We need a floor-standing folding lifting arm for machine shops and assembly cells: a pillar, arms that one person swings by hand, and a powered hook that takes the weight and follows the hand up and down. Payload is 200 kg and reach 3 m from the pillar's centre. We sell through dealers, about 200 a year. They install and service it themselves, so wearing parts should come from ordinary distributors. It's a mid-priced product: cost matters, but less than a dealer having to go back.

The hook should work from 150 mm above the floor up to 1.7 m, and lift the full load at 25 m/min or more. Up and down should take no more than 12 N of hand force, and swinging no more than 80 N of steady push. I want at least 280° of swing at the pillar, and the load brought in to 1.3 m from its centre. The arms must stay where they're left, loaded or not, with the pillar up to 3 mm per metre out of plumb. The tip shouldn't dip more than 25 mm when the full load comes on. If the power fails the load stays up, and there has to be a stop within reach of the hand. Every unit is proof-tested at 125%.

Sites are indoors and dusty. They all have a single-phase 220 V, 16 A socket, but only some have compressed air. The foot goes on our usual pattern, six M20 anchors on a 520 mm circle, in a clear patch 700 mm square. Headroom is 3.6 m. Keep the whole thing under 400 kg, and have it come apart for delivery.

**Design reasoning**

**What 200 kg at 3 m does**

The load alone gives 1.96 kN × 3.0 m = 5.9 kNm at the pillar. With the arms' own weight I take 7.6 kNm, and about 9.1 in the 125% test. On six anchors on the 520 circle, 7.6 kNm pulls the worst one with 4 × 7.6 / (6 × 0.52) = 10 kN.

The first choice is what lifts. An air cylinder pulling directly at 6 bar would need an 80 mm bore and 1.55 m of stroke. With its rod out it would be over 3 m long, and only some sites have air, so I go electric: a servo motor with a drum and a wire rope.

The second is where the hoist sits. At the tip, motor, reducer and drive alone (16 kg) would add 0.47 kNm, and the operator would have to start and stop that mass at every swing. I put the hoist on the inner arm's tail, over the pillar, and run the rope along the top of both arms. The price is that the rope has to cross the elbow.

The arms are 1600 and 1400 mm long. Folded 137° they bring the hook to 1115 mm from the pillar's centre.

The pillar is a 254 × 5 tube in S355. It is weakest at 1090 mm, where isolator and hand hole face each other. With a section modulus of about 140 cm³ there, leaving out the welded rims, 7.6 kNm gives 54 MPa. The inner arm is a 100 × 120 × 8 hollow section. It sees about 6.4 kNm at the front clamp bolts, or some 60 MPa. The wall is chosen for sag more than for strength. The outer arm carries less and is 100 square with a 5 mm wall.

**Two joints without motors**

A slewing ring at the shoulder would need two wide flat faces machined on weldments. Two taper roller bearings, 110 × 150 × 25, need only a turned spindle and two bores, and they are a catalogue size. They run back to back on a hollow spindle, with their load centres about 137 mm apart, so each takes about 55 kN. The spindle is weakest at the relief under the lower cone, 108 outside and 64 inside: 7.6 kNm / 108 cm³ = 70 MPa.

The mains lead rises through the bore and simply twists, which saves a slip ring but means the swing must be stopped. A peg meets a polyurethane ring at ±159°.

At the elbow the outer arm's fork holds a 50 mm pin in two 30210 bearings, with load centres about 150 mm apart. Some 3 kNm of tilt gives 20 kN on each, against a rating of 76 kN.

Free bearings would let the arms drift, so each joint has a phenolic pad pressed on steel by disc springs. At the shoulder 2.7 kN at 55 mm radius drags with 37 to 52 Nm, for a friction of 0.25 to 0.35. That pad runs between two lip seals, because grease would spoil it.

**Getting the rope past the elbow**

With guide rollers fixed to the outer arm, a 90° fold would put the rope 50 mm beside the elbow's axis. Then 2.0 kN × 50 mm = 100 Nm would swing the arm by itself. Instead two grooved rollers stand on a yoke, which the rope rocks through half the fold. It hangs on two pivots 60 mm apart and turns about the one on the outside of the fold. The rope then passes about 4 mm from the axis and turns the arm with 8 Nm, or up to 12 where it is nearly straight. A brake can hold that.

The rope is 5 mm, rotation-resistant, and breaks at 14 kN, seven times the load with its handle. Rollers and nose sheave have a pitch diameter of 100, or 20 rope diameters; the drum has 130.

**The hoist**

A 4.77 Nm motor through 40:1 at 94% gives 179 Nm, which is 2.76 kN at the drum. The 125% test needs about 2.5 kN plus the losses at the rollers. At 3000 rpm the drum turns at 75 rpm and winds 30.6 m/min. The motor's spring-applied brake holds the load when the power fails. At the lowest hook position 2.4 turns stay on the drum ahead of the three plates that clamp the rope's end.

The housing has a web with the reducer on one side and the drum on the other, seats for posts, and a mounting face. As a weldment that is many pieces and much machining. At 200 a year a sand casting in A356 suits better, with walls of about 8 mm upward, 1 to 2° of draft and raised pads where the web is milled. The two end covers are vacuum-formed ABS with 3° of draft, on cheap tools.

**The hand's end**

The grip slides ±4 mm on the load shaft between two preloaded springs, and a magnet on it tells the board how fast to lift. It leaves the middle at about 6.5 N and, at 0.75 N/mm, reaches its end at about 10. The load never passes through the grip. It goes from rope to swivel, load cell, load shaft and hook, and the three threads in line below the swivel are each tightened to a shoulder and pinned. The latching stop button sits on the head and has two contacts of its own to a safety relay.

**Making it and putting it up**

Most of the structure is laser-cut plate and sawn tube, welded. The bearing seats in both hubs are finished after welding, since the heat would pull them out of round.

For delivery the inner arm unbolts from the shoulder bracket. Four M16 bolts clamp it between two cheeks, with shims taking up the welding error. Each bolt has to carry about 6.7 kNm / (4 × 0.12 m) = 14 kN. At 110 kN of preload, two faces and a friction of 0.2 it grips with 44.

On site the order is pillar, bracket, inner arm, outer arm, hoist, handle, rope. The hoist arrives built and goes on with four M12 screws. A window over the drum gives access for changing the rope and setting the limit switches, and the signal lead has plugs at hoist and nose. Setting the drag brakes and the proof test come last.

**Against the brief**

- Payload and reach: reach met, 1600 + 1400 = 3000 mm. 200 kg gives 70 MPa at the spindle, which yields at 295 or more, but fatigue there and in the welds has to be worked out before release.
- Hook height: met, 61 to 1891 mm. At the top the coiled cable still has 92 mm before it closes up.
- Speed: met, 30.6 m/min at rated torque.
- Hand force up and down: about 10 N of the 12 by calculation, before spring tolerance and friction; to be measured, and the springs softened if it's over.
- Swinging push: at risk, to be tested. At the tightest fold the shoulder pad alone takes up to 52 Nm / 1.115 m = 47 N. The elbow's takes up to 55 Nm, and a slanting push that strains both joints alike needs up to 68 N there. With the elbow at a right angle it needs up to 78 N, and more as the arms straighten, where the hand has to push across them. Bearings and seals add to it. So do lean, rope and sag where the hand works against them: at the elbow alone that makes (55 + 36) Nm / 1.4 m = 65 N, and a slanting push may then pass 80 N. So the dealer sets both pads no tighter than the loaded arms need to stay put. Even then the elbow takes (36 + 36) Nm / 1.4 m = 51 N, and a slanting push can pass 80. To cure that, it needs a brake that the handle releases; the model has none yet.
- Swing and inner radius: met, 318° and 1115 mm.
- Staying put: met at the shoulder, where 3 mm per metre needs 23 Nm and the pad gives at least 37. Not shown at the elbow. There the lean takes 9 Nm and the rope up to 12. Under load the elbow's axis also leans by about 1.4 mm per metre from the pillar, 2.3 from the inner arm and 1.2 from the joints, and 4.9 mm per metre × 3.1 kNm = 15 Nm. That makes 36. The pad is pressed with 2.7 kN at 58 mm radius and gives 39 at a friction of 0.25, only 8% more. Friction and wear have to be measured, and a stronger brake fitted if they use that up. The dealer still trims it under load.
- Dip at the tip: estimated at 20 mm, to be tested.
- Power failure and stop: provided for, to be tested.
- 125% test: the spindle sees 84 MPa of those 295 and the drive has the pull; to be proved on each unit.
- Supply: met, about 9 A of the 16, or 13 at a power factor of 0.6.
- Foot: met, 600 mm across on the 520 circle.
- Headroom: met, 3.21 m to the tip of the aerial.
- Mass: about 340 kg by the sum of the pieces, under 400; to be weighed.
- Dust: to be tested. The hoist is fan-cooled, and open holes would let the dust in. So inlets and outlets each lie under a catalogue filter guard for 120 mm fans, whose front snaps off to change the mat. The rope's slot and the elbow's pad are still open to dust and need a brush and a cover. Before release the drive's temperature has to be tested with the mats clogged.
- Wearing parts: partly missed. Bearings, seals, rope and filter mats are catalogue items, but the brake pads, the yoke's bushes and washer, the acetal rope guide with its finger, the pressure roller, the outlet's bush, the rope's rollers and sheave and the grip's sleeve are our own, so each arm needs a spares kit of them, which isn't in the parts list yet. Would you take further kits from us, or should we redraw these parts round catalogue ones?
- Delivery: pillar, arms and hoist come apart at screws and nuts, but the signal lead crosses the elbow unbroken and needs a plug there.
- Cost: not costed.

The weakest point is a snagged hook. There is no slip clutch, and at twice its rated torque the drive would pull 5.5 kN on the rope. The spindle would stand that at about 170 MPa. But it is above the load cell's 500 kg, and 359 Nm is above the reducer's 260 Nm rating. The nose sheave's 6204 would see 7.8 kN and a guide roller's about 10 at full fold, more than their static rating of about 6.5. Rare or not, it could bring the load down, so the drive is limited to 1.2 times rated torque: 215 Nm, 3.3 kN on the rope, 6.2 on a guide roller, and still enough for the 125% test. Full loads start more gently. At full speed the rotor acts like some 170 kg on the rope, and its kick in a snag would add 0.51 m/s × √(170 kg × 98 N/mm) = 2.1 kN, taking the tip's stiffness from the 20 mm dip. Together that is 5.4 kN, above the load cell's 4.9, and 10 on a guide roller. So the load cell also has to stop the hoist at 275 kg, a tenth above the test load, a limit still to be set in the control. The peak that remains has to be tested before release; if it's too high, the bearings of rollers and sheave and the load cell must be stronger. An inspection afterwards stays, and the reducer's short-time limit still has to be confirmed.

design.py (build123d, millimetres) builds the pieces and their assembly, and ends with product, the parts list, where each made piece names the folder of its shop programs. Its other words: bodies: what moves as one, the first standing still; joins: how the copies of a body hold; joints: a tree, each at 0 in the pose drawn; stops: copies that meet at the end of a range; couples: gears, screws, belts and cables; followers: pushed along until they touch; springs: their two ends; cables: drawn only; order: each copy with the way it comes from, and how far; show: about six seconds of the product at work; stands: false if it is held, hung or bolted down; mounted: what a wall, door or bench holds; carries: the load of its use; yearly: how many are made in a year; spec: the ratings, loads, sizes and flows of such a product; drives: what moves each axis; tools: tool points with their payload; unit: two parts of one bought reducer or screw. Part 1 of 5:

FILE: design.py
"""Pillar-mounted folding jib, 3 m, with a 200 kg servo wire-rope balancer."""
import functools
import math

from build123d import *


def tan(degrees):
    return math.tan(math.radians(degrees))


def polar(radius, degrees):
    return radius * math.cos(math.radians(degrees)), radius * math.sin(math.radians(degrees))


# ---------------------------------------------------------------- axes
INNER_REACH, OUTER_REACH = 1600, 1400  # shoulder to elbow, elbow to rope
ELBOW_ANGLE, HANDLE_ANGLE = -82.5, 132
ARM_Z = 2592  # centre line of the inner arm
ROPE_D, ROPE_RISE = 5, 133  # the rope runs so high over the inner arm's centre line
HANDLE_Z = 1795  # underside of the handle's top plate
LIFT_UP, LIFT_DOWN = 500, 1330
PAYLOAD_KG = 200

# ---------------------------------------------------------------- threads: ISO metric
PITCH = {2: 0.4, 3: 0.5, 4: 0.7, 5: 0.8, 6: 1, 8: 1.25, 10: 1.5, 12: 1.75, 16: 2, 20: 2.5}
CLEAR = {2: 2.4, 3: 3.4, 4: 4.5, 5: 5.5, 6: 6.6, 8: 9, 10: 11, 12: 13.5, 16: 17.5, 20: 22}
CAP_HEAD = {2: 3.8, 3: 5.5, 4: 7, 5: 8.5, 6: 10, 8: 13, 10: 16, 12: 18}
BUTTON_HEAD = {4: (7.6, 2.2), 5: (9.5, 2.75), 6: (10.5, 3.3)}
HEXAGON = {12: (18, 7.5, 10.8), 16: (24, 10, 14.8), 20: (30, 12.5, 18)}  # across flats, head, nut
WASHER = {16: (17, 30, 3), 20: (21, 37, 3)}
COUNTERSINK = {8: 17.9, 10: 22.4}  # ISO 10642
THICK_WASHER, POST_WASHER = (13, 30, 6), (8.4, 21, 4)  # DIN 7349
GLAND_PITCH = 1.5
HOUSING_PRESS, PULLEY_PRESS, SHAFT_PRESS = 0.03, 0.01, 0.02  # bearing seats: N7 in a housing, K6 in a pulley, m5 on a shaft

# ---------------------------------------------------------------- pillar
BASE_D, BASE_T = 600, 20
BASE_HOLE = 220
ANCHORS, ANCHOR_CIRCLE, ANCHOR_ANGLE, ANCHOR_M, ANCHOR_H = 6, 520, 12, 20, 48
GUSSET_H, GUSSET_FOOT, GUSSET_TOP, GUSSET_T, GUSSET_NOTCH = 170, 125, 45, 8, 12
PILLAR_D, PILLAR_TOP = 254, 2256
PILLAR_WALL = 5
TOP_D, TOP_RIM = 280, 16
TOP_T, TOP_BOSS, TOP_BEVEL = 26, (150, 45), 8  # it thickens toward the spindle, which is welded in above, in a bevel, and below
PILLAR_L = PILLAR_TOP - TOP_RIM - BASE_T
SWITCH_Z, SWITCH_ANGLE, SWITCH_OUT = 1090, -100, 138  # the isolator; its flange stands so far from the axis
SWITCH_PLATE, SWITCH_PLATE_T, SWITCH_SCREWS = 112, 4, 92
SWITCH_BOSS_D, SWITCH_BOSS_WALL, SWITCH_BOSS_L, SWITCH_FLANGE_T = 58, 6, 16, 6
ISOLATOR_PLATE, ISOLATOR_T, ISOLATOR_BODY, ISOLATOR_SCREWS = 76, 6, 43, 62
HATCH_BOSS_D, HATCH_BOSS_WALL, HATCH_BOSS_L = 108, 6, 24  # the hand hole, opposite the isolator
BOSS_SEAT = 1.5  # each boss is welded round to the pillar first; its flange then rests on so much of its end, and is welded to the rest from inside
HATCH_D, HATCH_T, HATCH_CIRCLE, INLET_OFF = 140, 5, 124, 22  # its cover carries the mains inlet and the fuse
LUG_W, LUG_T, LUG_DEPTH, LUG_R = 24, 6, 20, 32  # the earth's lug, in the hand hole
CORD_LUG_W, CORD_LUG_L, CORD_R = 40, 106, 20  # a gland in this lug, so far from the pillar's axis, takes the mains lead's twist before the isolator

# ---------------------------------------------------------------- shoulder; heights from the pillar's top
HUB_D, HUB_H, HUB_GAP = 180, 170, 6
SHOULDER_BEARING = (110, 150, 25, 20)  # 32922: bore, outside, width, width of the cup
SHOULDER_SEAL = (130, 150, 10)
SHOULDER_NUT = (110, 145, 19, 2)  # KM22: thread, outside, height, pitch
SPINDLE_BORE, SPINDLE_SPIGOT, SPINDLE_STEP, SPINDLE_FOOT = 64, 120, 15, 55
RELIEF_D, RELIEF_R = 108, 2.5  # the round relief under the lower cone: 70 MPa at the rated 7.6 kNm
LOWER_CONE_Z, UPPER_CONE_Z, SPINDLE_H = 20, 152, 173  # the backs of the cones, the spindle's end
LOWER_CUP_Z, UPPER_CUP_Z = LOWER_CONE_Z + SHOULDER_BEARING[2], UPPER_CONE_Z - SHOULDER_BEARING[2]
SPINDLE_SEATS = [(SHOULDER_BEARING[0] + SHAFT_PRESS, LOWER_CONE_Z, LOWER_CUP_Z), (SHOULDER_BEARING[0] - 0.02, LOWER_CUP_Z, UPPER_CONE_Z - 2)]  # the upper cone slides, so that the nut sets it
HUB_WAIST, HUB_MOUTH = 140, 156
# The drag brake runs dry between two lip seals, which stop on a land of the hub; each bearing has its own grease nipple
BRAKE_SEAL, HUB_LAND, LAND_H = (110, HUB_WAIST, 12), 136, 38
GREASE_Z, GREASE_WAY, NIPPLE_THREAD, DRAIN_D = (49, 121), 3, 8, 6
CAP_T, CAP_SPIGOT, CAP_CIRCLE = 8, 2, 168
BRAKE_Z, BRAKE_FLAT, BRAKE_SCREWS, BRAKE_BOLT, BRAKE_M = 84, 86, 56, 40, 12
BRAKE_PLATE = (76, 44, 12)
PAD_BORE, PAD_L, PAD_FLOOR = 35, 29, 12  # the pad is hollowed to the spindle and bears with 3 MPa
DISC_STACK = (12.2, 25, 10)  # six disc springs in series, 12.3 free, 2.7 kN at this height
THRUST_DISC_T = 4  # between them and the bolt
PEG_D, PEG_L, PEG_RADIUS = 25, 14, 123
BUFFER_D, BUFFER_H = 63, 16  # a polyurethane ring on the upper peg
CHEEK_T, CHEEK_BOTTOM, CHEEK_RUN, CHEEK_TOP = 10, 16, 170, 468
CHEEK_BACK, CHEEK_FRONT, CHEEK_HEEL, CHEEK_THROAT, CHEEK_CORNER = 238, 468, 70, 30, 20
CHEEK_KNEE, CHEEK_SLOPE = 220, 16  # from here the underside rises to the heel
WEB_T, WEB_INSET, WEB_END = 6, 4, 220  # the webs box the bracket in

# ---------------------------------------------------------------- inner arm; heights from its centre line
ARM_W, ARM_H, ARM_TAIL = 100, 120, 140
ARM_WALL, ARM_CORNER = 8, 12
SADDLE_W, SADDLE_H, SADDLE_T = 106, 126, 26  # between the tube and the elbow hub
ARM_END = INNER_REACH - 64
ARM_BEVEL = 7  # at the saddle, for a weld through the whole wall: a lift of 200 kg gives 26 MPa in it
BOLT_X, BOLT_Z, BOLT_M = (268, 436), 85, 16
BLOCK_W, BLOCK_H, BLOCK_L = 32, 45, 102  # the blocks stand proud of the rolled tube
SHIM_T, SHIMS, SHIM_HOLE = 0.5, 4, 16.5  # a pack on each side of the blocks; leaves are added or left out until they fill the gap as welded
BOLT_L, BOLT_THREAD = 160, 44  # class 10.9 in clearance holes, tightened to 110 kN: each grips with 44 kN and carries 14
CHEEK_GAP = BLOCK_L + 2 * SHIMS * SHIM_T
FLANGE_T, FLANGE_W, FLANGE_BELOW, FLANGE_ABOVE = 12, 170, 68, 160
FLANGE_BOLTS = [(y, z) for y in (-68, 68) for z in (-40, 118)]
ROPE_SLOT = (54, 16, -6)  # long, high, off centre away from the motor
FLANGE_WINDOW = 70  # the signal lead is drawn in through it
BUMPER_X, BUMPER_D, BUMPER_TIP, BUMPER_H = 1400, 62, 44, 38
ARM_GLANDS = (200, 1420)

# ---------------------------------------------------------------- elbow and outer arm; from the elbow's axis
ELBOW_HUB_D, FORK_BELOW, FORK_ABOVE, ELBOW_GAP = 116, -106, 72, 1.5
HUB_FOOT, HUB_HEAD = FORK_BELOW + ELBOW_GAP, FORK_ABOVE - ELBOW_GAP
ELBOW_BEARING = (50, 90, 21.75, 17)  # 30210, back to back; the seals keep the cones in the hub until the pin comes
ELBOW_SEAL = (60, 90, 8)
ELBOW_NUT = (50, 70, 11, 1.5)  # KM10
ELBOW_SEAT, ELBOW_WAIST = 31, 82
FORK_T, FORK_TAIL, FORK_BACK, FORK_FRONT, FORK_CHIN, FORK_SIDE_T = 16, -70, 170, 415, 365, 10
FORK_W = ARM_W + 2 * FORK_SIDE_T
SPACER_L = ELBOW_GAP + ELBOW_SEAT - ELBOW_BEARING[2]
ELBOW_NUT_Z = FORK_BELOW - FORK_T - 2
SLEEVE_L = HUB_FOOT + ELBOW_SEAT - ELBOW_BEARING[2] - ELBOW_NUT_Z
KEEPER_Z = FORK_ABOVE + FORK_T
PIN_L = KEEPER_Z - ELBOW_NUT_Z + ELBOW_NUT[2] + 3
# The elbow's drag brake lies in the fork, under the inner arm, and rubs dry on the outside of the hub. It is set to 39 Nm; its bolt gives up to 42 at a friction of 0.25
ELBOW_PAD_L, PAD_SHOE = 25, (44, 34.5, 8)  # the pad's stem ends in a shoe, whose flat on the fork's plate keeps it from turning; it has 2 to wear
ELBOW_STACK = (*DISC_STACK[:2], 20)  # twelve disc springs in series, 24.6 free, 2.7 kN at this height
BRAKE_BLOCK, BRAKE_BLOCK_X, BRAKE_BLOCK_BORE = (60, 60, 35), 98, 45
BRAKE_BLOCK_SCREWS, BRAKE_BLOCK_SEAT = (36, 42), 26.5
KEEPER, KEEPER_T, KEEPER_X, KEEPER_SCREWS, PIN_SCREWS = (132, 116), 16, 10, (108, 88), 26
ROLLER_PITCH_D, ROLLER_D, ROLLER_APART = 100, 110, 111  # their rims close round the rope
# The rollers stand on a yoke that hangs on two pivots. The rope rocks it about the pivot on the outside of the fold, while the other runs in a slot.
# The rope's way then keeps its length as the elbow folds: 200 kg turn the elbow with 8 Nm, and with 12 where it is nearly straight
YOKE_X, PIVOTS_APART, ROLLER_BEHIND, YOKE_SWING = -7, 60, 12, 78
YOKE, YOKE_T, YOKE_CORNER = [(-86, 40), (-40, 78), (10, 78), (40, 48)], 15, 20  # the corners of one half
YOKE_WASHER, YOKE_BUSH, YOKE_FLANGE = (128, 112, 2), (20, 24, 10.5), (30, 2)
YOKE_SEAT, YOKE_PLAY, PIVOT_SPIGOT, PIVOT_HEAD = 8.8, 0.4, 3, 3.3  # yoke and washer are faced, so that the end play holds
YOKE_Z = KEEPER_Z + KEEPER_T + YOKE_WASHER[2]
PIVOT_AT = [(0, side * PIVOTS_APART / 2) for side in (-1, 1)]
ROLLER_AT = [(-ROLLER_BEHIND, side * ROLLER_APART / 2) for side in (-1, 1)]
PULLEY_W, PULLEY_LIP, ROPE_GROOVE, GROOVE_OPENING = 22, 41, 5.4, 45
PULLEY_BEARING = (20, 47, 14)  # 6204
CIRCLIP_T, CIRCLIP_GROOVE = 1.75, (49.5, 1.85)  # DIN 472, 47
OUTER_W, OUTER_END, OUTER_Z = 100, 1205, 6
OUTER_START, OUTER_UNDER = FORK_BACK + FORK_SIDE_T, OUTER_Z - OUTER_W / 2
OUTER_WALL, OUTER_CORNER = 5, 10
OUTER_GLANDS, COUPLER_X, COUPLER_Y, COUPLER_SCREW, LEAD_COUPLER_L, LEAD_END = (450, 1115), 1170, -28, 16, 80, 12
NOSE_T, NOSE_BACK, NOSE_FRONT, NOSE_UNDER, NOSE_TOP = 6, 1140, 1460, 46, 190
NOSE_NECK, NOSE_CROWN = 110, 1265  # the cheeks' height at their back; where they reach the top
NOSE_RAMP, BELLY_T, BELLY_R = 38, 6, 48
NECK_SCREW = (1154, 96)
BAR, NOSE_BARS, NOSE_COVER_T = 16, (96, 180), 3
SHEAVE_PITCH_D, SHEAVE_D, SHEAVE_Z = 100, 112, 122
SHEAVE_X = OUTER_REACH - SHEAVE_PITCH_D / 2
ROPE_KEEPER_D, ROPE_KEEPER_GAP = 10, 2  # a slack rope can't leave the sheave
AXLE_D, AXLE_HEAD, AXLE_FLOAT = 26, 34, 0.5  # the nut clamps the sheave to one cheek; the axle's head floats at the other
AXLE_HOLE = AXLE_D + 0.3
OUTLET_D, OUTLET_H, OUTLET_NECK, OUTLET_BORE, OUTLET_SCREWS, OUTLET_SEAT = 128, 42, 114, 24, 64, 14
TRUMPET_D, TRUMPET_FLANGE, THROAT_D, THROAT_Z, FLARE_R = 46, (52, 4), 12, -12, 40  # the bush over which a rope that is pulled aside bends
COIL_D, COIL_CABLE, COIL_TURNS, COIL_END = 122, 6, 21, -60  # both ends lie at this angle of the handle
CLIP_R, CLIP_T, CLIP_ANGLE = 51, 1.5, -90  # the clips' screws

# ---------------------------------------------------------------- hoist; from the drum's axis: x along the arm, y up, z toward the motor
DRUM_X, DRUM_PITCH_D = -150, 130
DRUM_RISE = ROPE_RISE - DRUM_PITCH_D / 2
HOIST_BACK, HOIST_FRONT, HOIST_HALF = -175, 255, 150
BACK_CHAMFER, FRONT_CHAMFER, INLET_CHAMFER, HOIST_CORNER = (55, 45), (70, 50), (115, 60), 24
HOUSING_HALF, RIM_T, BODY_INSET, CAST_DRAFT = 125, 12, 4, 1
CAST_WALL, MOUNT_WALL, CAST_FILLET = 8, 16, 5
WEB_FAR, WEB_NEAR, PAD_H, PAD_R, DRIVE_PAD = 54, 68, 2, 110, (205, 94)  # the web's machined pads
SPIGOT_H, COVER_SCREWS = 14, (10, 140)
MOUNT_T, MOUNT_HALF_Z, MOUNT_Y = 20, 120, (-138, 118)
MOUNT_FACE = ARM_TAIL - FLANGE_T - MOUNT_T - DRUM_X
MOUNT_PAD = (92, -108)  # half height, far end
MOUNT_SCREWS = [(y, z) for y in (-40, 40) for z in (-88, 92)]
SIGNAL_GLAND, MAINS_GLAND_Z = (72, 100), 25
MAINS_PLUG = (22, 28, 34, 17, 40)  # on the hub's cap: thread, outside, height, the tail's diameter and length
WEB_HOLES, WEB_HOLE_D = [(150, -110), (150, 110)], 22  # ways for cables
CLAMP_HOLES = [(-60, -110), (-60, 110)]  # the casting is screwed down through these, and the fan's lead passes one
WINDOW_AT, WINDOW_SIZE = (45, -3), (174, 102)  # over drum, guide and limit switches, to change the rope and set the limits
DRUM_COVER, DRUM_COVER_T, DRUM_COVER_SCREWS = (206, 114), 2, (190, 80)
COVER_DRAFT, COVER_EDGE, COVER_WALL, COVER_SEAM = 3, 24, 3, 0.2
MOTOR_END, CONTROL_END = 410, -260
CROWN = (-88, 36)  # the covers' end is flat between these and falls away on both sides
CROWN_FALL, COVER_BEVEL, COVER_FACET = (24, 12), 80, (-103, -75)  # the facet breaks the bevel's back corner
AERIAL_AT, AERIAL_L = (92, -85), 407
# the drive train and the electrics
RATIO, MOTOR_NM, MOTOR_RPM, EFFICIENCY = 40, 4.77, 3000, 0.94
REDUCER_D, REDUCER_L, REDUCER_SPIGOT, REDUCER_CIRCLE = 120, 140, 90, 108
SHAFT_D, SHAFT_Z, KEY = 32, (-2, 56), (10, 8, 50)  # DIN 6885 key
MOTOR_FLANGE, MOTOR_SPIGOT, MOTOR_CIRCLE, MOTOR_SHAFT, MOTOR_PARTS = 100, 95, 115, (19, 45), (115, 150, 175)
DRUM_D, DRUM_Z, DRUM_HUB, DRUM_LEAD = 129, (-34, 44), 50, 6
ROPE_Z, ROPE_TURNS = -2 * DRUM_LEAD, 6
CLAMP_TURNS = [ROPE_TURNS - k / 8 for k in (3, 2, 1)]  # three plates clamp the rope's end in its groove, behind 2.4 dead turns
CLAMP_W, CLAMP_T, CLAMP_THREAD = 16, 4, 15
DRUM_EDGE = 2.5  # the chamfer in which the groove runs out
DRUM_BEARING = (25, 52, 15)  # 6205
SUPPORT_Z, POST_D, POST_SPIGOT = -61, 16, (12, 13)
POSTS = [(92, -25), (92, 30), polar(88, 120), polar(88, -120)]
PRESSURE_D, PRESSURE_NECK, PRESSURE_END = 40, 22, 17  # the rope's clamps pass under its neck
GUIDE_X, GUIDE_Y, GUIDE_T, GUIDE_CAM = (77, 107), (-40, 110), 32, 3
FINGER_D, FINGER_L, FINGER_TIP, FINGER_THREAD = 5, 32, 2.4, 14
EYE, EYE_Y = (26, 9), 73  # the eye is high enough for the slack switch's roller to lift the rope
SLACK_PIVOT, SLACK_ROLLER, SLACK_SWING = (115, 50), (148, 14), 32  # the roller's x and diameter
SLACK_BODY, SLACK_HOLES = ((10, 57), (-13, 5.5), 16), [(14, -4), (42, -4)]  # along y, along z, thickness
SUPPORT_X, SUPPORT_EAR = (-60, 108), (141, 96)
BRACKET_T, BRACKET_X, BRACKET_Z, BRACKET_SCREWS = 2, (111, 140), (-76, 28), (118, 133)
# A chamfer of the guide trips a limit switch at each end of the lift, 92 of rope before the coil is solid, and the guide's face keeps it tripped.
# The drive slows the rope before that by its encoder. Slots set the switches' depth, and each end by 170 of rope either way
LIMIT_SET, DEPTH_SET = 2.5, 1.5
MICRO_CASE, MICRO_T, MICRO_HOLES, MICRO_TOP, MICRO_TAG, NUT_STRIP = (19.8, 10.2), 6.4, 9.5, 7.3, 6.4, (16, 6, 2)
LEVER_HINGE, LEVER_ROLLER, LEVER_ROLLER_D, LEVER_REST, LEVER_SWING = (-8.6, 7.6), (16, 3.4), 4.8, 12.5, 10.5
LEVER_TRIPS, LEVER_HELD = 14.8, 14.3  # the roller's top over the switch's holes; it is free at 16.8 and may go down to 14.0
LIMIT_X = GUIDE_X[1] + LEVER_HELD
TRAY_X, TRAY_Y, TRAY_T, TRAY_GAP = (-112, 205), (-92, 92), 5, 25
TRAY_Z = SUPPORT_Z - DRUM_BEARING[2] - POST_WASHER[2] - TRAY_GAP - TRAY_T
DRIVE_X, DRIVE_SCREWS = 154, (60, 168)
RESISTOR_AT, RESISTOR_SCREWS, RESISTOR_GAP = (-125, 15), 136, 30  # it stands clear of the web, in the blast of the fan
SUPPLY_X, SUPPLY_SCREWS = 22, (77, 80)
# Air comes in over the drive's heat sink, passes the motor, goes through the web by the fan and leaves by the control cover's end
FAN_AT, FAN_SIZE, FAN_T, FAN_SCREWS, FAN_HOLE = (-108, 0), 80, 25, 71.5, 76
RELAY_AT, RELAY_SIZE, RELAY_SCREWS = (152, 45), (22.5, 70, 70), 80
CONTACTOR_AT, CONTACTOR_SCREWS = (160, -50), (35, 50)
TERMINALS_AT, TERMINALS_SIZE, TERMINALS_SCREWS = (104, -70), (36, 22, 18), 12
CONTROL_X, CONTROL_BOARD, CONTROL_SCREWS, BOARD_T, STANDOFF_H = -72, (76, 120), (66, 110), 1.6, 8
# sockets on the control board: series, poles, x, y. No two are alike, so that no lead fits another's socket
CONTROL_PLUGS = {"brake": ("VH", 3, 30, -42), "upper": ("PH", 2, 30, -30), "lower": ("PH", 3, 30, -18), "slack": ("PH", 4, 30, -6), "heat": ("XH", 3, 30, 6), "fan": ("XH", 2, 30, 18), "coil": ("XH", 4, 30, 30),
                 "supply": ("VH", 2, 30, 42), "handle": ("XH", 8, -30, -36), "drive": ("XH", 10, -30, -9), "relay": ("XH", 9, 0, -53), "aerial": ("U.FL", 1, -30, 40)}
PLUG_H = {"VH": 11, "XH": 7, "PH": 6, "U.FL": 1.5}  # JST and Hirose headers
VENT_D, VENT_PITCH = 8, 12
# A filter guard for 120 fans covers each field of vents; its front snaps off to change the mat
FILTER_SIZE, FILTER_SCREWS, FILTER_SEAT, FILTER_MAT = (124, 11), 105, 3, (116, 24, 8)  # the mat's width, corners and thickness
FILTER_IN, FILTER_OUT = (0, 204), (-24, 12)  # the guards' middles: y and z, x and y
VENTS = [(a * VENT_PITCH, b * VENT_PITCH) for a in range(-4, 5) for b in range(-4, 5) if abs(a) + abs(b) < 8]  # the corners are left to the screws
AIR_IN = [(FILTER_IN[0] + a, FILTER_IN[1] + b) for a, b in VENTS]
AIR_OUT = [(FILTER_OUT[0] + a, FILTER_OUT[1] + b) for a, b in VENTS]

# ---------------------------------------------------------------- handle; from the underside of its top plate, the display toward +x
HEAD_TOP = (-52, 54, 52, 22)  # back, front, half width, corner radius
HEAD_WAIST = (-64, 84, 64, 28)
HEAD_BAND = (-69, 89, 69, 33)
HEAD_FOOT = (-52, 62, 52, 26)
BAND_TOP, BAND_BOTTOM, HEAD_BOTTOM = -50, -102, -120
SHELL_WALL, SHELL_LIP, SHELL_LAND, SHELL_DRAFT, PILLARS, PILLAR_H = 3, 2.5, 2, 1, 72, 95
# The pillars clamp the upper shell's deck and short standoffs hold the board, so that band and lower shell slide down over the grip and leave the sockets open
DECK_H, DECK_BOSS, DECK_HOLE, FOOT_H, COLLAR_BORE = 5, 9, 44, 12, 54
DECK_FILLET = SHELL_WALL / 2  # inside, where the deck meets the slopes
DISPLAY, BUTTON_Y = (36, 20), 29
PLUG_X, PLUG_D = 12, 22
PLATE_T = 8
SWIVEL_D, SWIVEL_Z, SWIVEL_CIRCLE = 68, (9, 72), 58
THRUST_BEARING, THRUST_Z = (20, 35, 10), 20  # 51104
SLIP_RING, SLIP_RING_Z, SLIP_ROTOR_L = (12, 48, 27.5), 42, 20
SOCKET_RIB, SOCKET_FACE, TAIL_PLUG = 10, 35, (8, 14, 18, 9, 16)  # the slip ring's socket stands on a rib, in a slot of the housing
ANCHOR_T, ANCHOR_BOSS, ANCHOR_PIN_Z, ANCHOR_SLOT = 8, (34, 38), 22, 8.4
TERMINAL, TERMINAL_EYE = (12, 17, 55), (21, 8)  # from its pin: the shank, where it begins and ends; the eye, and its thickness
DISC_D, DISC_T = 136, 3
CELL_D, CELL_Z, CELL_STUD, CELL_THREAD, CELL_BOSS = 34, (-80, -30), 16, 18, (22, 14)
# Each of the three threads that carry the load is tightened to a shoulder, by spanner flats, then drilled across and pinned
CELL_FLATS, SWIVEL_FLATS, LOAD_FLATS, FLATS_W, FLATS_AT = 19, 11, 15, 8, 6
CELL_PIN, CELL_PIN_AT, ADAPTOR_PIN = (3, 20), 10, (5, 60)
COLLAR_D, COLLAR_H, COLLAR_CIRCLE = 82, 16, 68
GRIP_D, GRIP_NECK, GRIP_TOP, GRIP_FOOT, GRIP_FLANGE_D, GRIP_FLANGE_T, GRIP_TRAVEL = 52, 45, -141, -254, 82, 8, 4
GRIP_BLEND = 4  # from the sleeve into the flange
SLEEVE_RIM, PUNCH_HOLE = (-132, -124), 6  # the sleeve's rim closes the collar's bore; the cross pin is driven through the hole
CORE_D, CORE_TOP, CORE_ROOM, GRIP_BUSH, GRIP_PIN_Z, LOAD_D, LOAD_STEM = 36, -102, 26, (20, 23, 15), -190, 16, 18
MAGNET, HALL_R = (CORE_ROOM, 33, 3), 16.5  # a ring, so that the sensor reads it however the threads above have turned the grip
# The magnet rides on the load shaft's plain stem, 13 above the spring's collar, and is drawn along it with less than 0.2 N
SPRING_D, SPRING_WIRE, SPRING_L, SPRING_SEAT, SPRING_COLLAR = 24, 1.5, 32, -122, 4
# Each spring is preloaded on a washer that rests on a shoulder of the load shaft: the grip leaves the middle at 6.5 N, and ends at 10 N
SEAT_WASHER = (16.4, 25.5, 2)
SPRING_COILS, SPRING_FREE = 6, (35, 47)  # 0.75 N/mm each; the lower also carries the grip's weight
ADAPTOR_D, ADAPTOR_TOP, ADAPTOR_H, HOOK_THREAD = 62, -260, 44, 40
HOOK_SHOULDER, HOOK_RELIEF = 3, (13, 4)  # on the load shaft, over the adaptor and inside it
CLEVIS_D, CLEVIS_L, CLEVIS_W, CLEVIS_SLOT, HOOK_PIN_Z = 44, 36, 31, 17, -324
PIN_HOLE = 10  # rope and hook hang on shoulder screws ISO 7379, in double shear
HANDLE_BOARD = (-48, 60, 50, 12)
HANDLE_PLUGS = {"hoist": ("XH", 8, -40, 0), "cell": ("PH", 4, 0, -42), "stop": ("XH", 5, 20, -42), "sensor": ("XH", 3, 16, 42), "display": ("XH", 4, 52, 0),
                "menu": ("XH", 2, 52, -20), "enter": ("XH", 2, 52, 20)}

LOW = (Align.CENTER, Align.CENTER, Align.MIN)
HIGH = (Align.CENTER, Align.CENTER, Align.MAX)
CUT = Mode.SUBTRACT


def corners_of(along, across=None, middle=(0, 0)):
    """The four corners of a rectangular or square hole pattern."""
    return [(middle[0] + x * along / 2, middle[1] + y * (across or along) / 2) for x, y in ((1, 1), (-1, 1), (-1, -1), (1, -1))]


def circle_of(diameter, count=4, first=45):
    """Points spaced evenly on a bolt circle."""
    return [polar(diameter / 2, first + k * 360 / count) for k in range(count)]


def outline(*corners, plane=Plane.XY):
    """A sketch through corners (x, y), or (x, y, radius) where the corner is rounded."""
    with BuildSketch() as sketch:
        Polygon(*[c[:2] for c in corners], align=None)
        for x, y, radius in (c for c in corners if len(c) == 3):
            fillet(sketch.vertices().sort_by_distance((x, y, 0))[0], radius)
    return plane * sketch.sketch


def section(*corners):
    """The half section of a turned piece through (diameter, z), or (diameter, z, chamfer)."""
    points, drawn = [Vector(c[0] / 2, c[1]) for c in corners], []
    for k, (corner, point) in enumerate(zip(corners, points)):
        beside = (points[k - 1], points[(k + 1) % len(points)])
        drawn += [point + (other - point).normalized() * corner[2] for other in beside] if len(corner) == 3 else [point]
    return outline(*[(p.X, p.Y) for p in drawn], plane=Plane.XZ)


def ring_section(bore, outside, length, edge=0.5):
    return section((bore, 0, edge), (outside, 0, edge), (outside, length, edge), (bore, length, edge))


def facing(at, way, across=None):
    """A place at a point, with its z along way."""
    return Location(Plane(origin=at, x_dir=across, z_dir=way))


def holes(diameter, depth, *places):
    """Plain holes, from each place against its z."""
    with BuildPart(mode=Mode.PRIVATE) as drills:
        with Locations(*places):
            Cylinder(diameter / 2, depth, align=HIGH)
    return drills.part


def countersunk(size, depth, *places):
    """Clearance holes for countersunk screws."""
    head, clear = COUNTERSINK[size], CLEAR[size]
    with BuildPart(mode=Mode.PRIVATE) as one:
        revolve(section((0, 0), (head, 0), (clear, (clear - head) / 2), (clear, -depth), (0, -depth)), Axis.Z)
    with BuildPart(mode=Mode.PRIVATE) as sinks:
        with Locations(*places):
            add(one.part)
    return sinks.part


def tapped_depth(size, thread):
    """A blind tapped hole is drilled three pitches past its thread."""
    return thread + 3 * PITCH[size]


def tapped(size, thread, *places):
    """Blind tapped holes: the thread at its major diameter, the tap drill and its point below."""
    core, depth = size - PITCH[size], tapped_depth(size, thread)
    with BuildPart(mode=Mode.PRIVATE) as one:
        revolve(section((0, 0), (size, 0), (size, -thread), (core, -thread), (core, -depth), (0, -depth - 0.3 * core)), Axis.Z)
    with BuildPart(mode=Mode.PRIVATE) as taps:
        with Locations(*places):
            add(one.part)
    return taps.part


# ================================================================ pillar
def make_base_plate():
    with BuildPart() as plate:
        with BuildSketch():
            Circle(BASE_D / 2)
            Circle(BASE_HOLE / 2, mode=CUT)
            with PolarLocations(ANCHOR_CIRCLE / 2, ANCHORS):
                Circle(CLEAR[ANCHOR_M] / 2, mode=CUT)
        extrude(amount=BASE_T)
    return plate.part


def make_gusset():
    with BuildPart() as gusset:  # the notch clears the pillar's fillet weld
        extrude(outline((GUSSET_NOTCH, 0), (GUSSET_FOOT, 0), (GUSSET_FOOT, GUSSET_NOTCH), (GUSSET_TOP, GUSSET_H, 10), (0, GUSSET_H), (0, GUSSET_NOTCH)), GUSSET_T)
    return gusset.part


PILLAR_PORTS = [(d, facing((side * PILLAR_D / 2, 0, SWITCH_Z - BASE_T), (side, 0, 0))) for d, side in ((SWITCH_BOSS_D, 1), (HATCH_BOSS_D, -1))]


def make_pillar():
    with BuildPart() as pillar:
        with BuildSketch():
            Circle(PILLAR_D / 2)
            Circle(PILLAR_D / 2 - PILLAR_WALL, mode=CUT)
        extrude(amount=PILLAR_L)
        add([holes(d, 30, place) for d, place in PILLAR_PORTS], mode=CUT)
    return pillar.part


def make_top_plate():
    spigot, collar, (boss, thick) = PILLAR_D - 2 * PILLAR_WALL - 1, SHOULDER_SEAL[0] + 0.1, TOP_BOSS
    with BuildPart() as plate:
        revolve(section((collar, 0, TOP_BEVEL), (TOP_D, 0, 2), (TOP_D, -TOP_RIM, 1), (spigot, -TOP_RIM), (spigot, -TOP_T), (boss, -thick), (SPINDLE_SPIGOT, -thick, 1),
                        (SPINDLE_SPIGOT, -SPINDLE_STEP), (collar, -SPINDLE_STEP)), Axis.Z)
    return plate.part


def spindle_blank():
    """The spindle before its round relief is cut."""
    thread, collar, spigot, relief = SHOULDER_NUT[0], SHOULDER_SEAL[0], SPINDLE_SPIGOT - 0.05, SPINDLE_SEATS[1][2]
    foot, *seats = [(d, z) for d, *ends in SPINDLE_SEATS for z in ends]
    with BuildPart() as blank:
        revolve(section((SPINDLE_BORE, -SPINDLE_FOOT, 1), (spigot, -SPINDLE_FOOT, 1), (spigot, -SPINDLE_STEP), (collar, -SPINDLE_STEP, 0.5), (collar, LOWER_CONE_Z, 1), (*foot, 1.4), *seats,
                        (thread - 3, relief), (thread - 3, relief + 4), (thread, relief + 4), (thread, SPINDLE_H, 2), (SPINDLE_BORE, SPINDLE_H, 1)), Axis.Z)
    return blank.part


def make_spindle():
    with BuildPart() as spindle:
        add(spindle_blank())
        with BuildSketch(Plane.XZ):
            with Locations((RELIEF_D / 2, LOWER_CONE_Z + RELIEF_R)):
                SlotOverall(30, 2 * RELIEF_R, align=(Align.MIN, Align.CENTER))
        revolve(axis=Axis.Z, mode=CUT)
    return spindle.part


def make_stop_peg():
    with BuildPart() as peg:
        Cylinder(PEG_D / 2, PEG_L, align=LOW)
    return peg.part


def make_switch_boss():
    with BuildPart() as boss:
        Cylinder(SWITCH_BOSS_D / 2, SWITCH_BOSS_L, align=LOW)
        Hole(SWITCH_BOSS_D / 2 - SWITCH_BOSS_WALL)
    return boss.part


def make_switch_flange():
    with BuildPart() as flange:
        with BuildSketch():
            RectangleRounded(SWITCH_PLATE, SWITCH_PLATE, 6)
            Circle(SWITCH_BOSS_D / 2 - BOSS_SEAT, mode=CUT)
            with Locations(*corners_of(SWITCH_SCREWS)):
                Circle(5 / 2, mode=CUT)  # M5
            with Locations(*corners_of(ISOLATOR_SCREWS)):
                Circle(7 / 2, mode=CUT)  # room for the isolator's screws
        extrude(amount=SWITCH_FLANGE_T)
    return flange.part


def make_switch_plate():
    with BuildPart() as plate:
        with BuildSketch():
            RectangleRounded(SWITCH_PLATE, SWITCH_PLATE, 6)
            Circle(ISOLATOR_BODY / 2 + 1, mode=CUT)
            with Locations(*corners_of(SWITCH_SCREWS)):
                Circle(CLEAR[5] / 2, mode=CUT)
            with Locations(*corners_of(ISOLATOR_SCREWS)):
                Circle(4 / 2, mode=CUT)  # M4
        extrude(amount=SWITCH_PLATE_T)
    return plate.part


HATCH_BORE = HATCH_BOSS_D - 2 * HATCH_BOSS_WALL
INLET_HOLES = [(0, -INLET_OFF), (0, INLET_OFF)]


def make_hatch_boss():
    with BuildPart() as boss:
        Cylinder(HATCH_BOSS_D / 2, HATCH_BOSS_L, align=LOW)
        Hole(HATCH_BORE / 2)
    return boss.part


def make_hatch_flange():
    with BuildPart() as flange:
        with BuildSketch():
            Circle(HATCH_D / 2)
            Circle(HATCH_BOSS_D / 2 - BOSS_SEAT, mode=CUT)
            with Locations(*circle_of(HATCH_CIRCLE)):
                Circle(5 / 2, mode=CUT)  # M5
        extrude(amount=SWITCH_FLANGE_T)
    return flange.part


def make_hatch_cover():
    with BuildPart() as cover:
        with BuildSketch():
            Circle(HATCH_D / 2)
            with Locations(*circle_of(HATCH_CIRCLE)):
                Circle(CLEAR[5] / 2, mode=CUT)
            with Locations(*INLET_HOLES):
                Circle(20 / 2, mode=CUT)  # M20 x 1.5
        extrude(amount=HATCH_T)
    return cover.part


def make_earth_lug():
    """From the hand hole's axis."""
    with BuildPart() as lug:
        with BuildSketch():
            with Locations((LUG_R - 8, 0)):
                RectangleRounded(HATCH_BORE, LUG_W, 4, align=(Align.MIN, Align.CENTER))
            Circle(HATCH_BORE / 2, mode=Mode.INTERSECT)
            with Locations((LUG_R, 0)):
                Circle(5 / 2, mode=CUT)  # M5
        extrude(amount=LUG_T)
    return lug.part


def make_cord_lug():
    """From its gland."""
    half = CORD_LUG_W / 2
    with BuildPart() as lug:
        extrude(outline((-half, -half, 12), (CORD_LUG_L, -half), (CORD_LUG_L, half), (-half, half, 12)), LUG_T)
        Hole(20 / 2)  # M20 x 1.5
    return lug.part


# ================================================================ shoulder
LAND_Z = (BRAKE_Z - LAND_H / 2, BRAKE_Z + LAND_H / 2)
*NIPPLE_SEATS, DRAIN = [facing((0, -HUB_D / 2, z), (0, -1, 0)) for z in (*GREASE_Z, LAND_Z[0] + DRAIN_D / 2 + 1)]


def shoulder_hub_blank(stock=0):
    """As it is turned; stock stays in the bearing seats until the bracket is welded."""
    seat, top, mouth = SHOULDER_BEARING[1] - HOUSING_PRESS - 2 * stock, HUB_GAP + HUB_H, UPPER_CUP_Z + SHOULDER_BEARING[3] + 1
    low, high = LOWER_CUP_Z - stock, UPPER_CUP_Z + stock
    with BuildPart() as blank:
        revolve(section((seat, HUB_GAP, 1 + stock), (HUB_D, HUB_GAP, 1), (HUB_D, top, 1), (HUB_MOUTH, top, 0.5), (HUB_MOUTH, mouth), (seat, mouth, 1 + stock), (seat, high), (HUB_WAIST, high, 0.6 + stock),
                        (HUB_WAIST, LAND_Z[1]), (HUB_LAND, LAND_Z[1]), (HUB_LAND, LAND_Z[0]), (HUB_WAIST, LAND_Z[0]), (HUB_WAIST, low, 0.6 + stock), (seat, low)), Axis.Z)
    return blank.part


def make_shoulder_hub():
    with BuildPart() as hub:
        add(shoulder_hub_blank())
        with BuildSketch(Plane.YZ.offset(BRAKE_FLAT)):  # the drag brake's seat
            with Locations((0, BRAKE_Z)):
                Rectangle(HUB_D, BRAKE_PLATE[0] + 2)
        extrude(amount=10, mode=CUT)
        add(holes(PAD_BORE, BRAKE_FLAT - HUB_LAND / 2 + 4, facing((BRAKE_FLAT, 0, BRAKE_Z), (1, 0, 0))), mode=CUT)
        add(tapped(6, 10, *[facing((BRAKE_FLAT, 0, BRAKE_Z + side * BRAKE_SCREWS / 2), (1, 0, 0)) for side in (-1, 1)]), mode=CUT)
        add(tapped(5, 10, *[(x, y, HUB_GAP + HUB_H) for x, y in circle_of(CAP_CIRCLE)]), mode=CUT)
        for d, depth in ((8, NIPPLE_THREAD), (7, NIPPLE_THREAD + 3), (GREASE_WAY, (HUB_D - HUB_WAIST) / 2 + 1)):  # M8 x 1
            add(holes(d, depth, *NIPPLE_SEATS), mode=CUT)
        add(holes(DRAIN_D, (HUB_D - HUB_LAND) / 2 + 1, DRAIN), mode=CUT)  # dust, and any grease that passes a seal, leave here
    return hub.part


def make_hub_cap():
    spigot = HUB_MOUTH - 0.2
    with BuildPart() as cap:
        revolve(section((20, -CAP_SPIGOT), (spigot, -CAP_SPIGOT, 0.5), (spigot, 0), (HUB_D, 0, 0.5), (HUB_D, CAP_T, 1), (20, CAP_T)), Axis.Z)  # M20 x 1.5 for the mains socket
        with Locations(*circle_of(CAP_CIRCLE)):
            Hole(CLEAR[5] / 2)
    return cap.part


def make_brake_plate():
    with BuildPart() as plate:
        with BuildSketch():
            RectangleRounded(*BRAKE_PLATE[:2], 4)
            Circle(BRAKE_M / 2, mode=CUT)
            with GridLocations(BRAKE_SCREWS, 0, 2, 1):
                Circle(CLEAR[6] / 2, mode=CUT)
        extrude(amount=BRAKE_PLATE[2])
    return plate.part


PAD_D, PAD_POCKET, DRAG_R = PAD_BORE - 0.2, DISC_STACK[1] + 0.5, SPINDLE_SEATS[1][0] / 2
PAD_TIP = round(math.sqrt(DRAG_R ** 2 - PAD_D ** 2 / 4) - DRAG_R, 1)


def shoulder_pad_blank():
    with BuildPart() as blank:
        revolve(section((0, PAD_TIP), (PAD_D, PAD_TIP), (PAD_D, PAD_L, 0.5), (PAD_POCKET, PAD_L, 0.5), (PAD_POCKET, PAD_FLOOR), (0, PAD_FLOOR)), Axis.Z)
    return blank.part


def make_shoulder_pad():
    """A cup for the disc springs; z = 0 is the bottom of its hollow."""
    with BuildPart() as pad:
        add(shoulder_pad_blank())
        with Locations(Location((0, 0, -DRAG_R), (0, 90, 0))):
            Cylinder(DRAG_R, 2 * PAD_D, mode=CUT)
    return pad.part


def make_thrust_disc():
    spigot, outside = DISC_STACK[0] - 0.2, DISC_STACK[1]
    with BuildPart() as disc:
        revolve(section((0, -3), (spigot, -3, 0.5), (spigot, 0), (outside, 0, 0.3), (outside, THRUST_DISC_T, 0.5), (0, THRUST_DISC_T)), Axis.Z)
    return disc.part


CHEEK_ROOT = math.sqrt(HUB_D ** 2 - CHEEK_GAP ** 2) / 2  # where a cheek's inner face meets the hub


def make_cheek():
    with BuildPart() as cheek:
        with BuildSketch():
            add(outline((CHEEK_ROOT, CHEEK_BOTTOM), (CHEEK_KNEE, CHEEK_BOTTOM, CHEEK_HEEL), (CHEEK_FRONT, CHEEK_BOTTOM + (CHEEK_FRONT - CHEEK_KNEE) * tan(CHEEK_SLOPE), CHEEK_HEEL),
                        (CHEEK_FRONT, CHEEK_TOP, CHEEK_CORNER), (CHEEK_BACK, CHEEK_TOP, CHEEK_CORNER), (CHEEK_BACK, CHEEK_RUN, CHEEK_THROAT), (CHEEK_ROOT, CHEEK_RUN)))
            with Locations(*[(x, ARM_Z - PILLAR_TOP + z) for x in BOLT_X for z in (-BOLT_Z, BOLT_Z)]):
                Circle(CLEAR[BOLT_M] / 2, mode=CUT)
        extrude(amount=CHEEK_T)
    return cheek.part


WEB_FRONT, WEB_ROOT = CHEEK_FRONT - WEB_INSET, CHEEK_ROOT + 6


def heel_line(inset):
    """The corners of the cheeks' underside and front, set in; from the web's underside."""
    knee, front, z, radius = CHEEK_KNEE - inset * tan(CHEEK_SLOPE / 2), CHEEK_FRONT - inset, inset - WEB_INSET, CHEEK_HEEL - inset
    return [(WEB_ROOT, z), (knee, z, radius), (front, z + (front - knee) * tan(CHEEK_SLOPE), radius), (front, WEB_END - CHEEK_BOTTOM - WEB_INSET)]


def make_heel_web():
    with BuildPart() as web:
        extrude(outline(*heel_line(WEB_INSET), *heel_line(WEB_INSET + WEB_T)[::-1], plane=Plane.XZ), CHEEK_GAP / 2, both=True)
        Hole(HUB_D / 2)
    return web.part


def make_top_web():
    with BuildPart() as web:
        with BuildSketch():
            with Locations((WEB_ROOT, 0)):
                Rectangle(WEB_FRONT - WEB_T - WEB_ROOT, CHEEK_GAP, align=(Align.MIN, Align.CENTER))
            Circle(HUB_D / 2, mode=CUT)
        extrude(amount=WEB_T)
    return web.part


# ================================================================ inner arm
def hollow_section(start, width, height, wall, corner):
    with BuildSketch(Plane.YZ.offset(start)) as tube:
        RectangleRounded(width, height, corner)
        RectangleRounded(width - 2 * wall, height - 2 * wall, corner - wall, mode=CUT)
    return tube.sketch


def make_inner_arm():
    with BuildPart() as arm:
        extrude(hollow_section(ARM_TAIL, ARM_W, ARM_H, ARM_WALL, ARM_CORNER), ARM_END - ARM_TAIL)
        for y, z in ((1, 0), (0, 1), (-1, 0), (0, -1)):
            split(bisect_by=Plane((ARM_END - ARM_BEVEL, y * ARM_W / 2, z * ARM_H / 2), z_dir=(1, y, z)), keep=Keep.BOTTOM)
        add(holes(16, 2 * ARM_WALL, *[facing((x, 0, -ARM_H / 2), (0, 0, -1)) for x in ARM_GLANDS]), mode=CUT)  # M16 x 1.5
        add(holes(10, ARM_W, facing((BUMPER_X, ARM_W / 2, 0), (0, 1, 0))), mode=CUT)  # M10 for the bumpers
    return arm.part


def make_elbow_saddle():
    """From the elbow's axis."""
    with BuildPart() as saddle:
        with BuildSketch():
            with Locations((ARM_END - INNER_REACH, 0)):
                Rectangle(SADDLE_T, SADDLE_W, align=(Align.MIN, Align.CENTER))
            Circle(ELBOW_HUB_D / 2, mode=CUT)
        extrude(amount=SADDLE_H / 2, both=True)
    return saddle.part


def make_arm_block():
    with BuildPart() as block:
        with BuildSketch():
            Rectangle(BLOCK_W, BLOCK_H, align=(Align.CENTER, Align.MIN))
            with Locations((0, BOLT_Z - ARM_H / 2)):
                Circle(CLEAR[BOLT_M] / 2, mode=CUT)
        extrude(amount=BLOCK_L / 2, both=True)
    return block.part


def make_arm_shim():
    with BuildPart() as shim:
        with BuildSketch():
            RectangleRounded(BLOCK_W, ARM_H + 2 * BLOCK_H, 2)
            with GridLocations(0, 2 * BOLT_Z, 1, 2):
                Circle(SHIM_HOLE / 2, mode=CUT)
        extrude(amount=SHIM_T)
    return shim.part


def make_hoist_flange():
    with BuildPart() as flange:
        with BuildSketch():
            with Locations((0, -FLANGE_BELOW)):
                RectangleRounded(FLANGE_W, FLANGE_BELOW + FLANGE_ABOVE, 12, align=(Align.CENTER, Align.MIN))
            with Locations(*FLANGE_BOLTS):
                Circle(CLEAR[12] / 2, mode=CUT)
            with Locations((-ROPE_SLOT[2], ROPE_RISE)):
                SlotOverall(*ROPE_SLOT[:2], mode=CUT)
            Circle(FLANGE_WINDOW / 2, mode=CUT)
        extrude(amount=FLANGE_T)
    return flange.part


def make_elbow_hub(stock=0):
    """stock stays in the bearing seats until the arm is welded."""
    seat, low, high = ELBOW_BEARING[1] - HOUSING_PRESS - 2 * stock, HUB_FOOT + ELBOW_SEAT - stock, HUB_HEAD - ELBOW_SEAT + stock
    with BuildPart() as hub:
        revolve(section((seat, HUB_FOOT, 1 + stock), (ELBOW_HUB_D, HUB_FOOT, 1), (ELBOW_HUB_D, HUB_HEAD, 1), (seat, HUB_HEAD, 1 + stock), (seat, high), (ELBOW_WAIST, high), (ELBOW_WAIST, low), (seat, low)), Axis.Z)
    return hub.part


# ================================================================ elbow fork and outer arm
def fork_outline(front, bore):
    with BuildSketch() as plan:
        add(outline((FORK_TAIL, -FORK_W / 2, 12), (front, -FORK_W / 2), (front, FORK_W / 2), (FORK_TAIL, FORK_W / 2, 12)))
        Circle(bore / 2, mode=CUT)
    return plan.sketch


KEEPER_HOLES, PIN_HOLES = corners_of(*KEEPER_SCREWS, (KEEPER_X, 0)), [(side * PIN_SCREWS / 2, 0) for side in (-1, 1)]
PIVOT_HOLES, BRAKE_BLOCK_HOLES = [(YOKE_X, y) for _, y in PIVOT_AT], corners_of(*BRAKE_BLOCK_SCREWS, (BRAKE_BLOCK_X, 0))


def make_fork_top():
    with BuildPart() as plate:
        extrude(fork_outline(FORK_FRONT, ELBOW_BEARING[0]), FORK_T)
        chamfer(plate.edges().filter_by(GeomType.CIRCLE).group_by(Axis.Z)[-1].sort_by(SortBy.RADIUS)[-1], 1)
        with Locations(*KEEPER_HOLES):
            Hole(8 / 2)  # M8
    return plate.part


BRAKE_BLOCK_TAPS = [facing((x, y, 0), (0, 0, -1)) for x, y in BRAKE_BLOCK_HOLES]

def make_fork_bottom():
    with BuildPart() as plate:
        extrude(fork_outline(FORK_CHIN, ELBOW_SEAL[0]), FORK_T)
        chamfer(plate.edges().filter_by(GeomType.CIRCLE).group_by(Axis.Z)[-1].sort_by(SortBy.RADIUS)[-1], 1)
        add(tapped(6, 10, *BRAKE_BLOCK_TAPS), mode=CUT)
    return plate.part


BLOCK_MOUTH, BLOCK_BACK = [facing((BRAKE_BLOCK_X + side * BRAKE_BLOCK[0] / 2, 0, BRAKE_BLOCK[2] / 2), (side, 0, 0)) for side in (-1, 1)]


def make_brake_block():
    """From the elbow's axis, with its underside at z = 0."""
    long, _, high = BRAKE_BLOCK
    with BuildPart() as block:
        with Locations((BRAKE_BLOCK_X, 0)):
            Box(*BRAKE_BLOCK, align=LOW)
        add(holes(PAD_POCKET, BRAKE_BLOCK_BORE, BLOCK_MOUTH), mode=CUT)
        chamfer(block.edges().filter_by(GeomType.CIRCLE).sort_by(Axis.X)[0], 0.5)
        add(holes(BRAKE_M, long - BRAKE_BLOCK_BORE, BLOCK_BACK), mode=CUT)  # M12
        with Locations(*[(x, y, high) for x, y in BRAKE_BLOCK_HOLES]):
            CounterBoreHole(CLEAR[6] / 2, 11 / 2, high - BRAKE_BLOCK_SEAT)
    return block.part


ELBOW_PAD_D = PAD_POCKET - 0.2
ELBOW_PAD_TIP = round((math.sqrt(ELBOW_HUB_D ** 2 - PAD_SHOE[0] ** 2) - ELBOW_HUB_D) / 2, 1)


def elbow_pad_blank():
    shoe, _, thick = PAD_SHOE
    with BuildPart() as blank:
        revolve(section((0, ELBOW_PAD_TIP), (shoe, ELBOW_PAD_TIP), (shoe, thick), (ELBOW_PAD_D, thick), (ELBOW_PAD_D, ELBOW_PAD_L, 0.3), (0, ELBOW_PAD_L)), Axis.Z)
    return blank.part


def make_elbow_pad():
    """z = 0 is the bottom of its hollow."""
    with BuildPart() as pad:
        add(elbow_pad_blank())
        with Locations(Location((0, 0, -ELBOW_HUB_D / 2), (0, 90, 0))):
            Cylinder(ELBOW_HUB_D / 2, 2 * PAD_SHOE[0], mode=CUT)
        Box(PAD_SHOE[1], ELBOW_HUB_D, ELBOW_HUB_D, mode=Mode.INTERSECT)
    return pad.part


def make_fork_side():
    with BuildPart() as side:
        extrude(outline((FORK_BACK, FORK_BELOW), (FORK_CHIN, FORK_BELOW), (FORK_FRONT, OUTER_UNDER, 20), (FORK_FRONT, FORK_ABOVE), (FORK_BACK, FORK_ABOVE)), FORK_SIDE_T)
    return side.part


def make_fork_back():
    with BuildPart() as back:
        Box(OUTER_W, FORK_ABOVE - FORK_BELOW, FORK_SIDE_T, align=LOW)
    return back.part


CHIN_SLOPE = math.degrees(math.atan2(OUTER_UNDER - FORK_BELOW, FORK_FRONT - FORK_CHIN))


def make_fork_chin():
    with BuildPart() as chin:
        Box(74, OUTER_W, BELLY_T, align=(Align.MIN, Align.CENTER, Align.MIN))
    return chin.part


def make_fork_brow():
    with BuildPart() as brow:
        Box(BAR, OUTER_W, BAR)
    return brow.part


def make_outer_arm():
    with BuildPart() as arm:
        extrude(hollow_section(OUTER_START, OUTER_W, OUTER_W, OUTER_WALL, OUTER_CORNER), OUTER_END - OUTER_START)
        add(holes(16, 2 * OUTER_WALL, *[facing((x, 0, -OUTER_W / 2), (0, 0, -1)) for x in OUTER_GLANDS]), mode=CUT)  # M16 x 1.5
        add(holes(5, 2 * OUTER_WALL, facing((COUPLER_X, COUPLER_Y + COUPLER_SCREW, -OUTER_W / 2), (0, 0, -1))), mode=CUT)  # M5
    return arm.part


PIN_D, PIN_NECK, PIN_RELIEF = ELBOW_BEARING[0] - 0.02, 47.5, ELBOW_NUT_Z - KEEPER_Z + 2


def make_elbow_pin():
    with BuildPart() as pin:
        revolve(section((0, -PIN_L), (PIN_D, -PIN_L, 1.2), (PIN_D, PIN_RELIEF - 3), (PIN_NECK, PIN_RELIEF - 3), (PIN_NECK, PIN_RELIEF), (PIN_D, PIN_RELIEF), (PIN_D, 0, 1), (0, 0)), Axis.Z)
        add(tapped(10, 18, *PIN_HOLES), mode=CUT)
    return pin.part


def make_elbow_spacer():
    with BuildPart() as spacer:
        revolve(ring_section(ELBOW_BEARING[0] + 0.05, ELBOW_SEAL[0], SPACER_L, 0.8), Axis.Z)
    return spacer.part


def make_elbow_sleeve():
    with BuildPart() as sleeve:  # slides in the lower fork plate, so that the nut sets the bearings
        revolve(ring_section(ELBOW_BEARING[0] + 0.02, ELBOW_SEAL[0] - 0.04, SLEEVE_L, 0.8), Axis.Z)
    return sleeve.part


def make_keeper_plate():
    with BuildPart() as plate:
        with BuildSketch():
            with Locations((KEEPER_X, 0)):
                RectangleRounded(*KEEPER, 12)
            with Locations(*PIVOT_HOLES):
                Circle(10 / 2, mode=CUT)  # M10
        extrude(amount=KEEPER_T)
        add([countersunk(m, KEEPER_T, *[(x, y, KEEPER_T) for x, y in points]) for m, points in ((8, KEEPER_HOLES), (10, PIN_HOLES))], mode=CUT)
        add(holes(YOKE_BUSH[0], PIVOT_SPIGOT, *[(x, y, KEEPER_T) for x, y in PIVOT_HOLES]), mode=CUT)
    return plate.part


YOKE_SLOT, YOKE_RECESS = YOKE_BUSH[1] + 0.2, YOKE_FLANGE[0] + 1


def yoke_slot(side, width):
    """The way of the pivot on one side, while the yoke rocks about the other."""
    with BuildSketch() as slot:
        with BuildLine(mode=Mode.PRIVATE):
            path = CenterArc((0, -side * PIVOTS_APART / 2), PIVOTS_APART, side * 90, side * YOKE_SWING)
        SlotArc(path, width)
    return slot.sketch


def yoke_outline():
    return outline(*[(x, -y, YOKE_CORNER) for x, y in YOKE], *[(x, y, YOKE_CORNER) for x, y in YOKE[::-1]])


def make_yoke():
    """From midway between its pivots' seats."""
    with BuildPart() as yoke:
        extrude(yoke_outline(), YOKE_T)
        for side in (-1, 1):
            extrude(yoke_slot(side, YOKE_SLOT), YOKE_T, dir=(0, 0, 1), mode=CUT)
            extrude(Pos(0, 0, YOKE_SEAT) * yoke_slot(side, YOKE_RECESS), YOKE_T, dir=(0, 0, 1), mode=CUT)
        with Locations(*ROLLER_AT):
            Hole(12 / 2)  # M12
    return yoke.part


def make_yoke_washer():
    """From the elbow's axis."""
    with BuildPart() as washer:
        with BuildSketch():
            with Locations((KEEPER_X, 0)):
                RectangleRounded(*YOKE_WASHER[:2], 10)
            with Locations(*PIVOT_HOLES):
                Circle(YOKE_BUSH[0] / 2 + 0.2, mode=CUT)
        extrude(amount=YOKE_WASHER[2])
    return washer.part


def make_yoke_bush():
    """It turns on its pivot; its flange lies on z = 0."""
    (bore, outside, long), (flange, thick) = YOKE_BUSH, YOKE_FLANGE
    with BuildPart() as bush:
        revolve(section((bore, thick - long, 0.3), (outside, thick - long, 0.3), (outside, 0), (flange, 0), (flange, thick, 0.3), (bore, thick, 0.5)), Axis.Z)
    return bush.part


PIVOT_UNDER = YOKE_SEAT + YOKE_FLANGE[1] + YOKE_PLAY
PIVOT_TOP = PIVOT_UNDER + PIVOT_HEAD


def make_yoke_pivot():
    """From the yoke's underside. Its head holds bush and yoke down on the washer."""
    d, foot = YOKE_BUSH[0] - 0.06, -YOKE_WASHER[2] - PIVOT_SPIGOT
    with BuildPart() as pivot:
        revolve(section((0, foot), (d, foot, 0.5), (d, PIVOT_UNDER), (YOKE_FLANGE[0], PIVOT_UNDER), (YOKE_FLANGE[0], PIVOT_TOP, 0.5), (0, PIVOT_TOP)), Axis.Z)
        add(countersunk(10, PIVOT_TOP - foot, (0, 0, PIVOT_TOP)), mode=CUT)
    return pivot.part


POST_H = ROPE_RISE - YOKE_Z - YOKE_T - PULLEY_BEARING[2] / 2  # up to the bearing


def make_roller_post():
    seat, top = PULLEY_BEARING[0], POST_H + PULLEY_BEARING[2] - 0.2
    with BuildPart() as post:
        revolve(section((12.5, 0), (34, 0, 0.5), (34, POST_H - 2, 0.5), (27, POST_H - 2), (27, POST_H), (seat, POST_H), (seat, top, 0.5), (12.5, top)), Axis.Z)
    return post.part


def pulley(outside, pitch_d):
    """A rope pulley on one ball bearing, which a lip and a circlip hold."""
    seat, half, side = PULLEY_BEARING[1] - PULLEY_PRESS, PULLEY_BEARING[2] / 2, PULLEY_W / 2
    groove, wide = CIRCLIP_GROOVE
    apex, flare = (pitch_d - ROPE_D + ROPE_GROOVE - ROPE_GROOVE / math.sin(math.radians(GROOVE_OPENING / 2))) / 2, 20 * tan(GROOVE_OPENING / 2)
    with BuildPart() as wheel:
        revolve(section((PULLEY_LIP, -side, 0.5), (outside, -side, 1.5), (outside, side, 1.5), (seat, side, 0.5), (seat, half + wide), (groove, half + wide), (groove, half),
                        (seat, half), (seat, -half), (PULLEY_LIP, -half)), Axis.Z)
        revolve(outline((apex, 0, ROPE_GROOVE / 2), (apex + 20, -flare), (apex + 20, flare), plane=Plane.XZ), Axis.Z, mode=CUT)
    return wheel.part


def make_guide_roller():
    return pulley(ROLLER_D, ROLLER_PITCH_D)


def make_nose_sheave():
    return pulley(SHEAVE_D, SHEAVE_PITCH_D)


RAMP_END = OUTER_END + (NOSE_UNDER - OUTER_UNDER) / tan(NOSE_RAMP)


def make_nose_cheek():
    with BuildPart() as cheek:
        with BuildSketch():
            add(outline((NOSE_BACK, OUTER_UNDER), (OUTER_END, OUTER_UNDER, 30), (RAMP_END, NOSE_UNDER, BELLY_R), (NOSE_FRONT, NOSE_UNDER), (NOSE_FRONT, NOSE_TOP),
                        (NOSE_CROWN, NOSE_TOP, 80), (NOSE_BACK, NOSE_NECK, 15)))
            with Locations((SHEAVE_X, SHEAVE_Z)):
                Circle(AXLE_HOLE / 2, mode=CUT)
            with Locations(NECK_SCREW):
                Circle(6 / 2, mode=CUT)  # M6
        extrude(amount=NOSE_T)
    return cheek.part


BELLY_RAMP = 140  # from the corner down to the arm
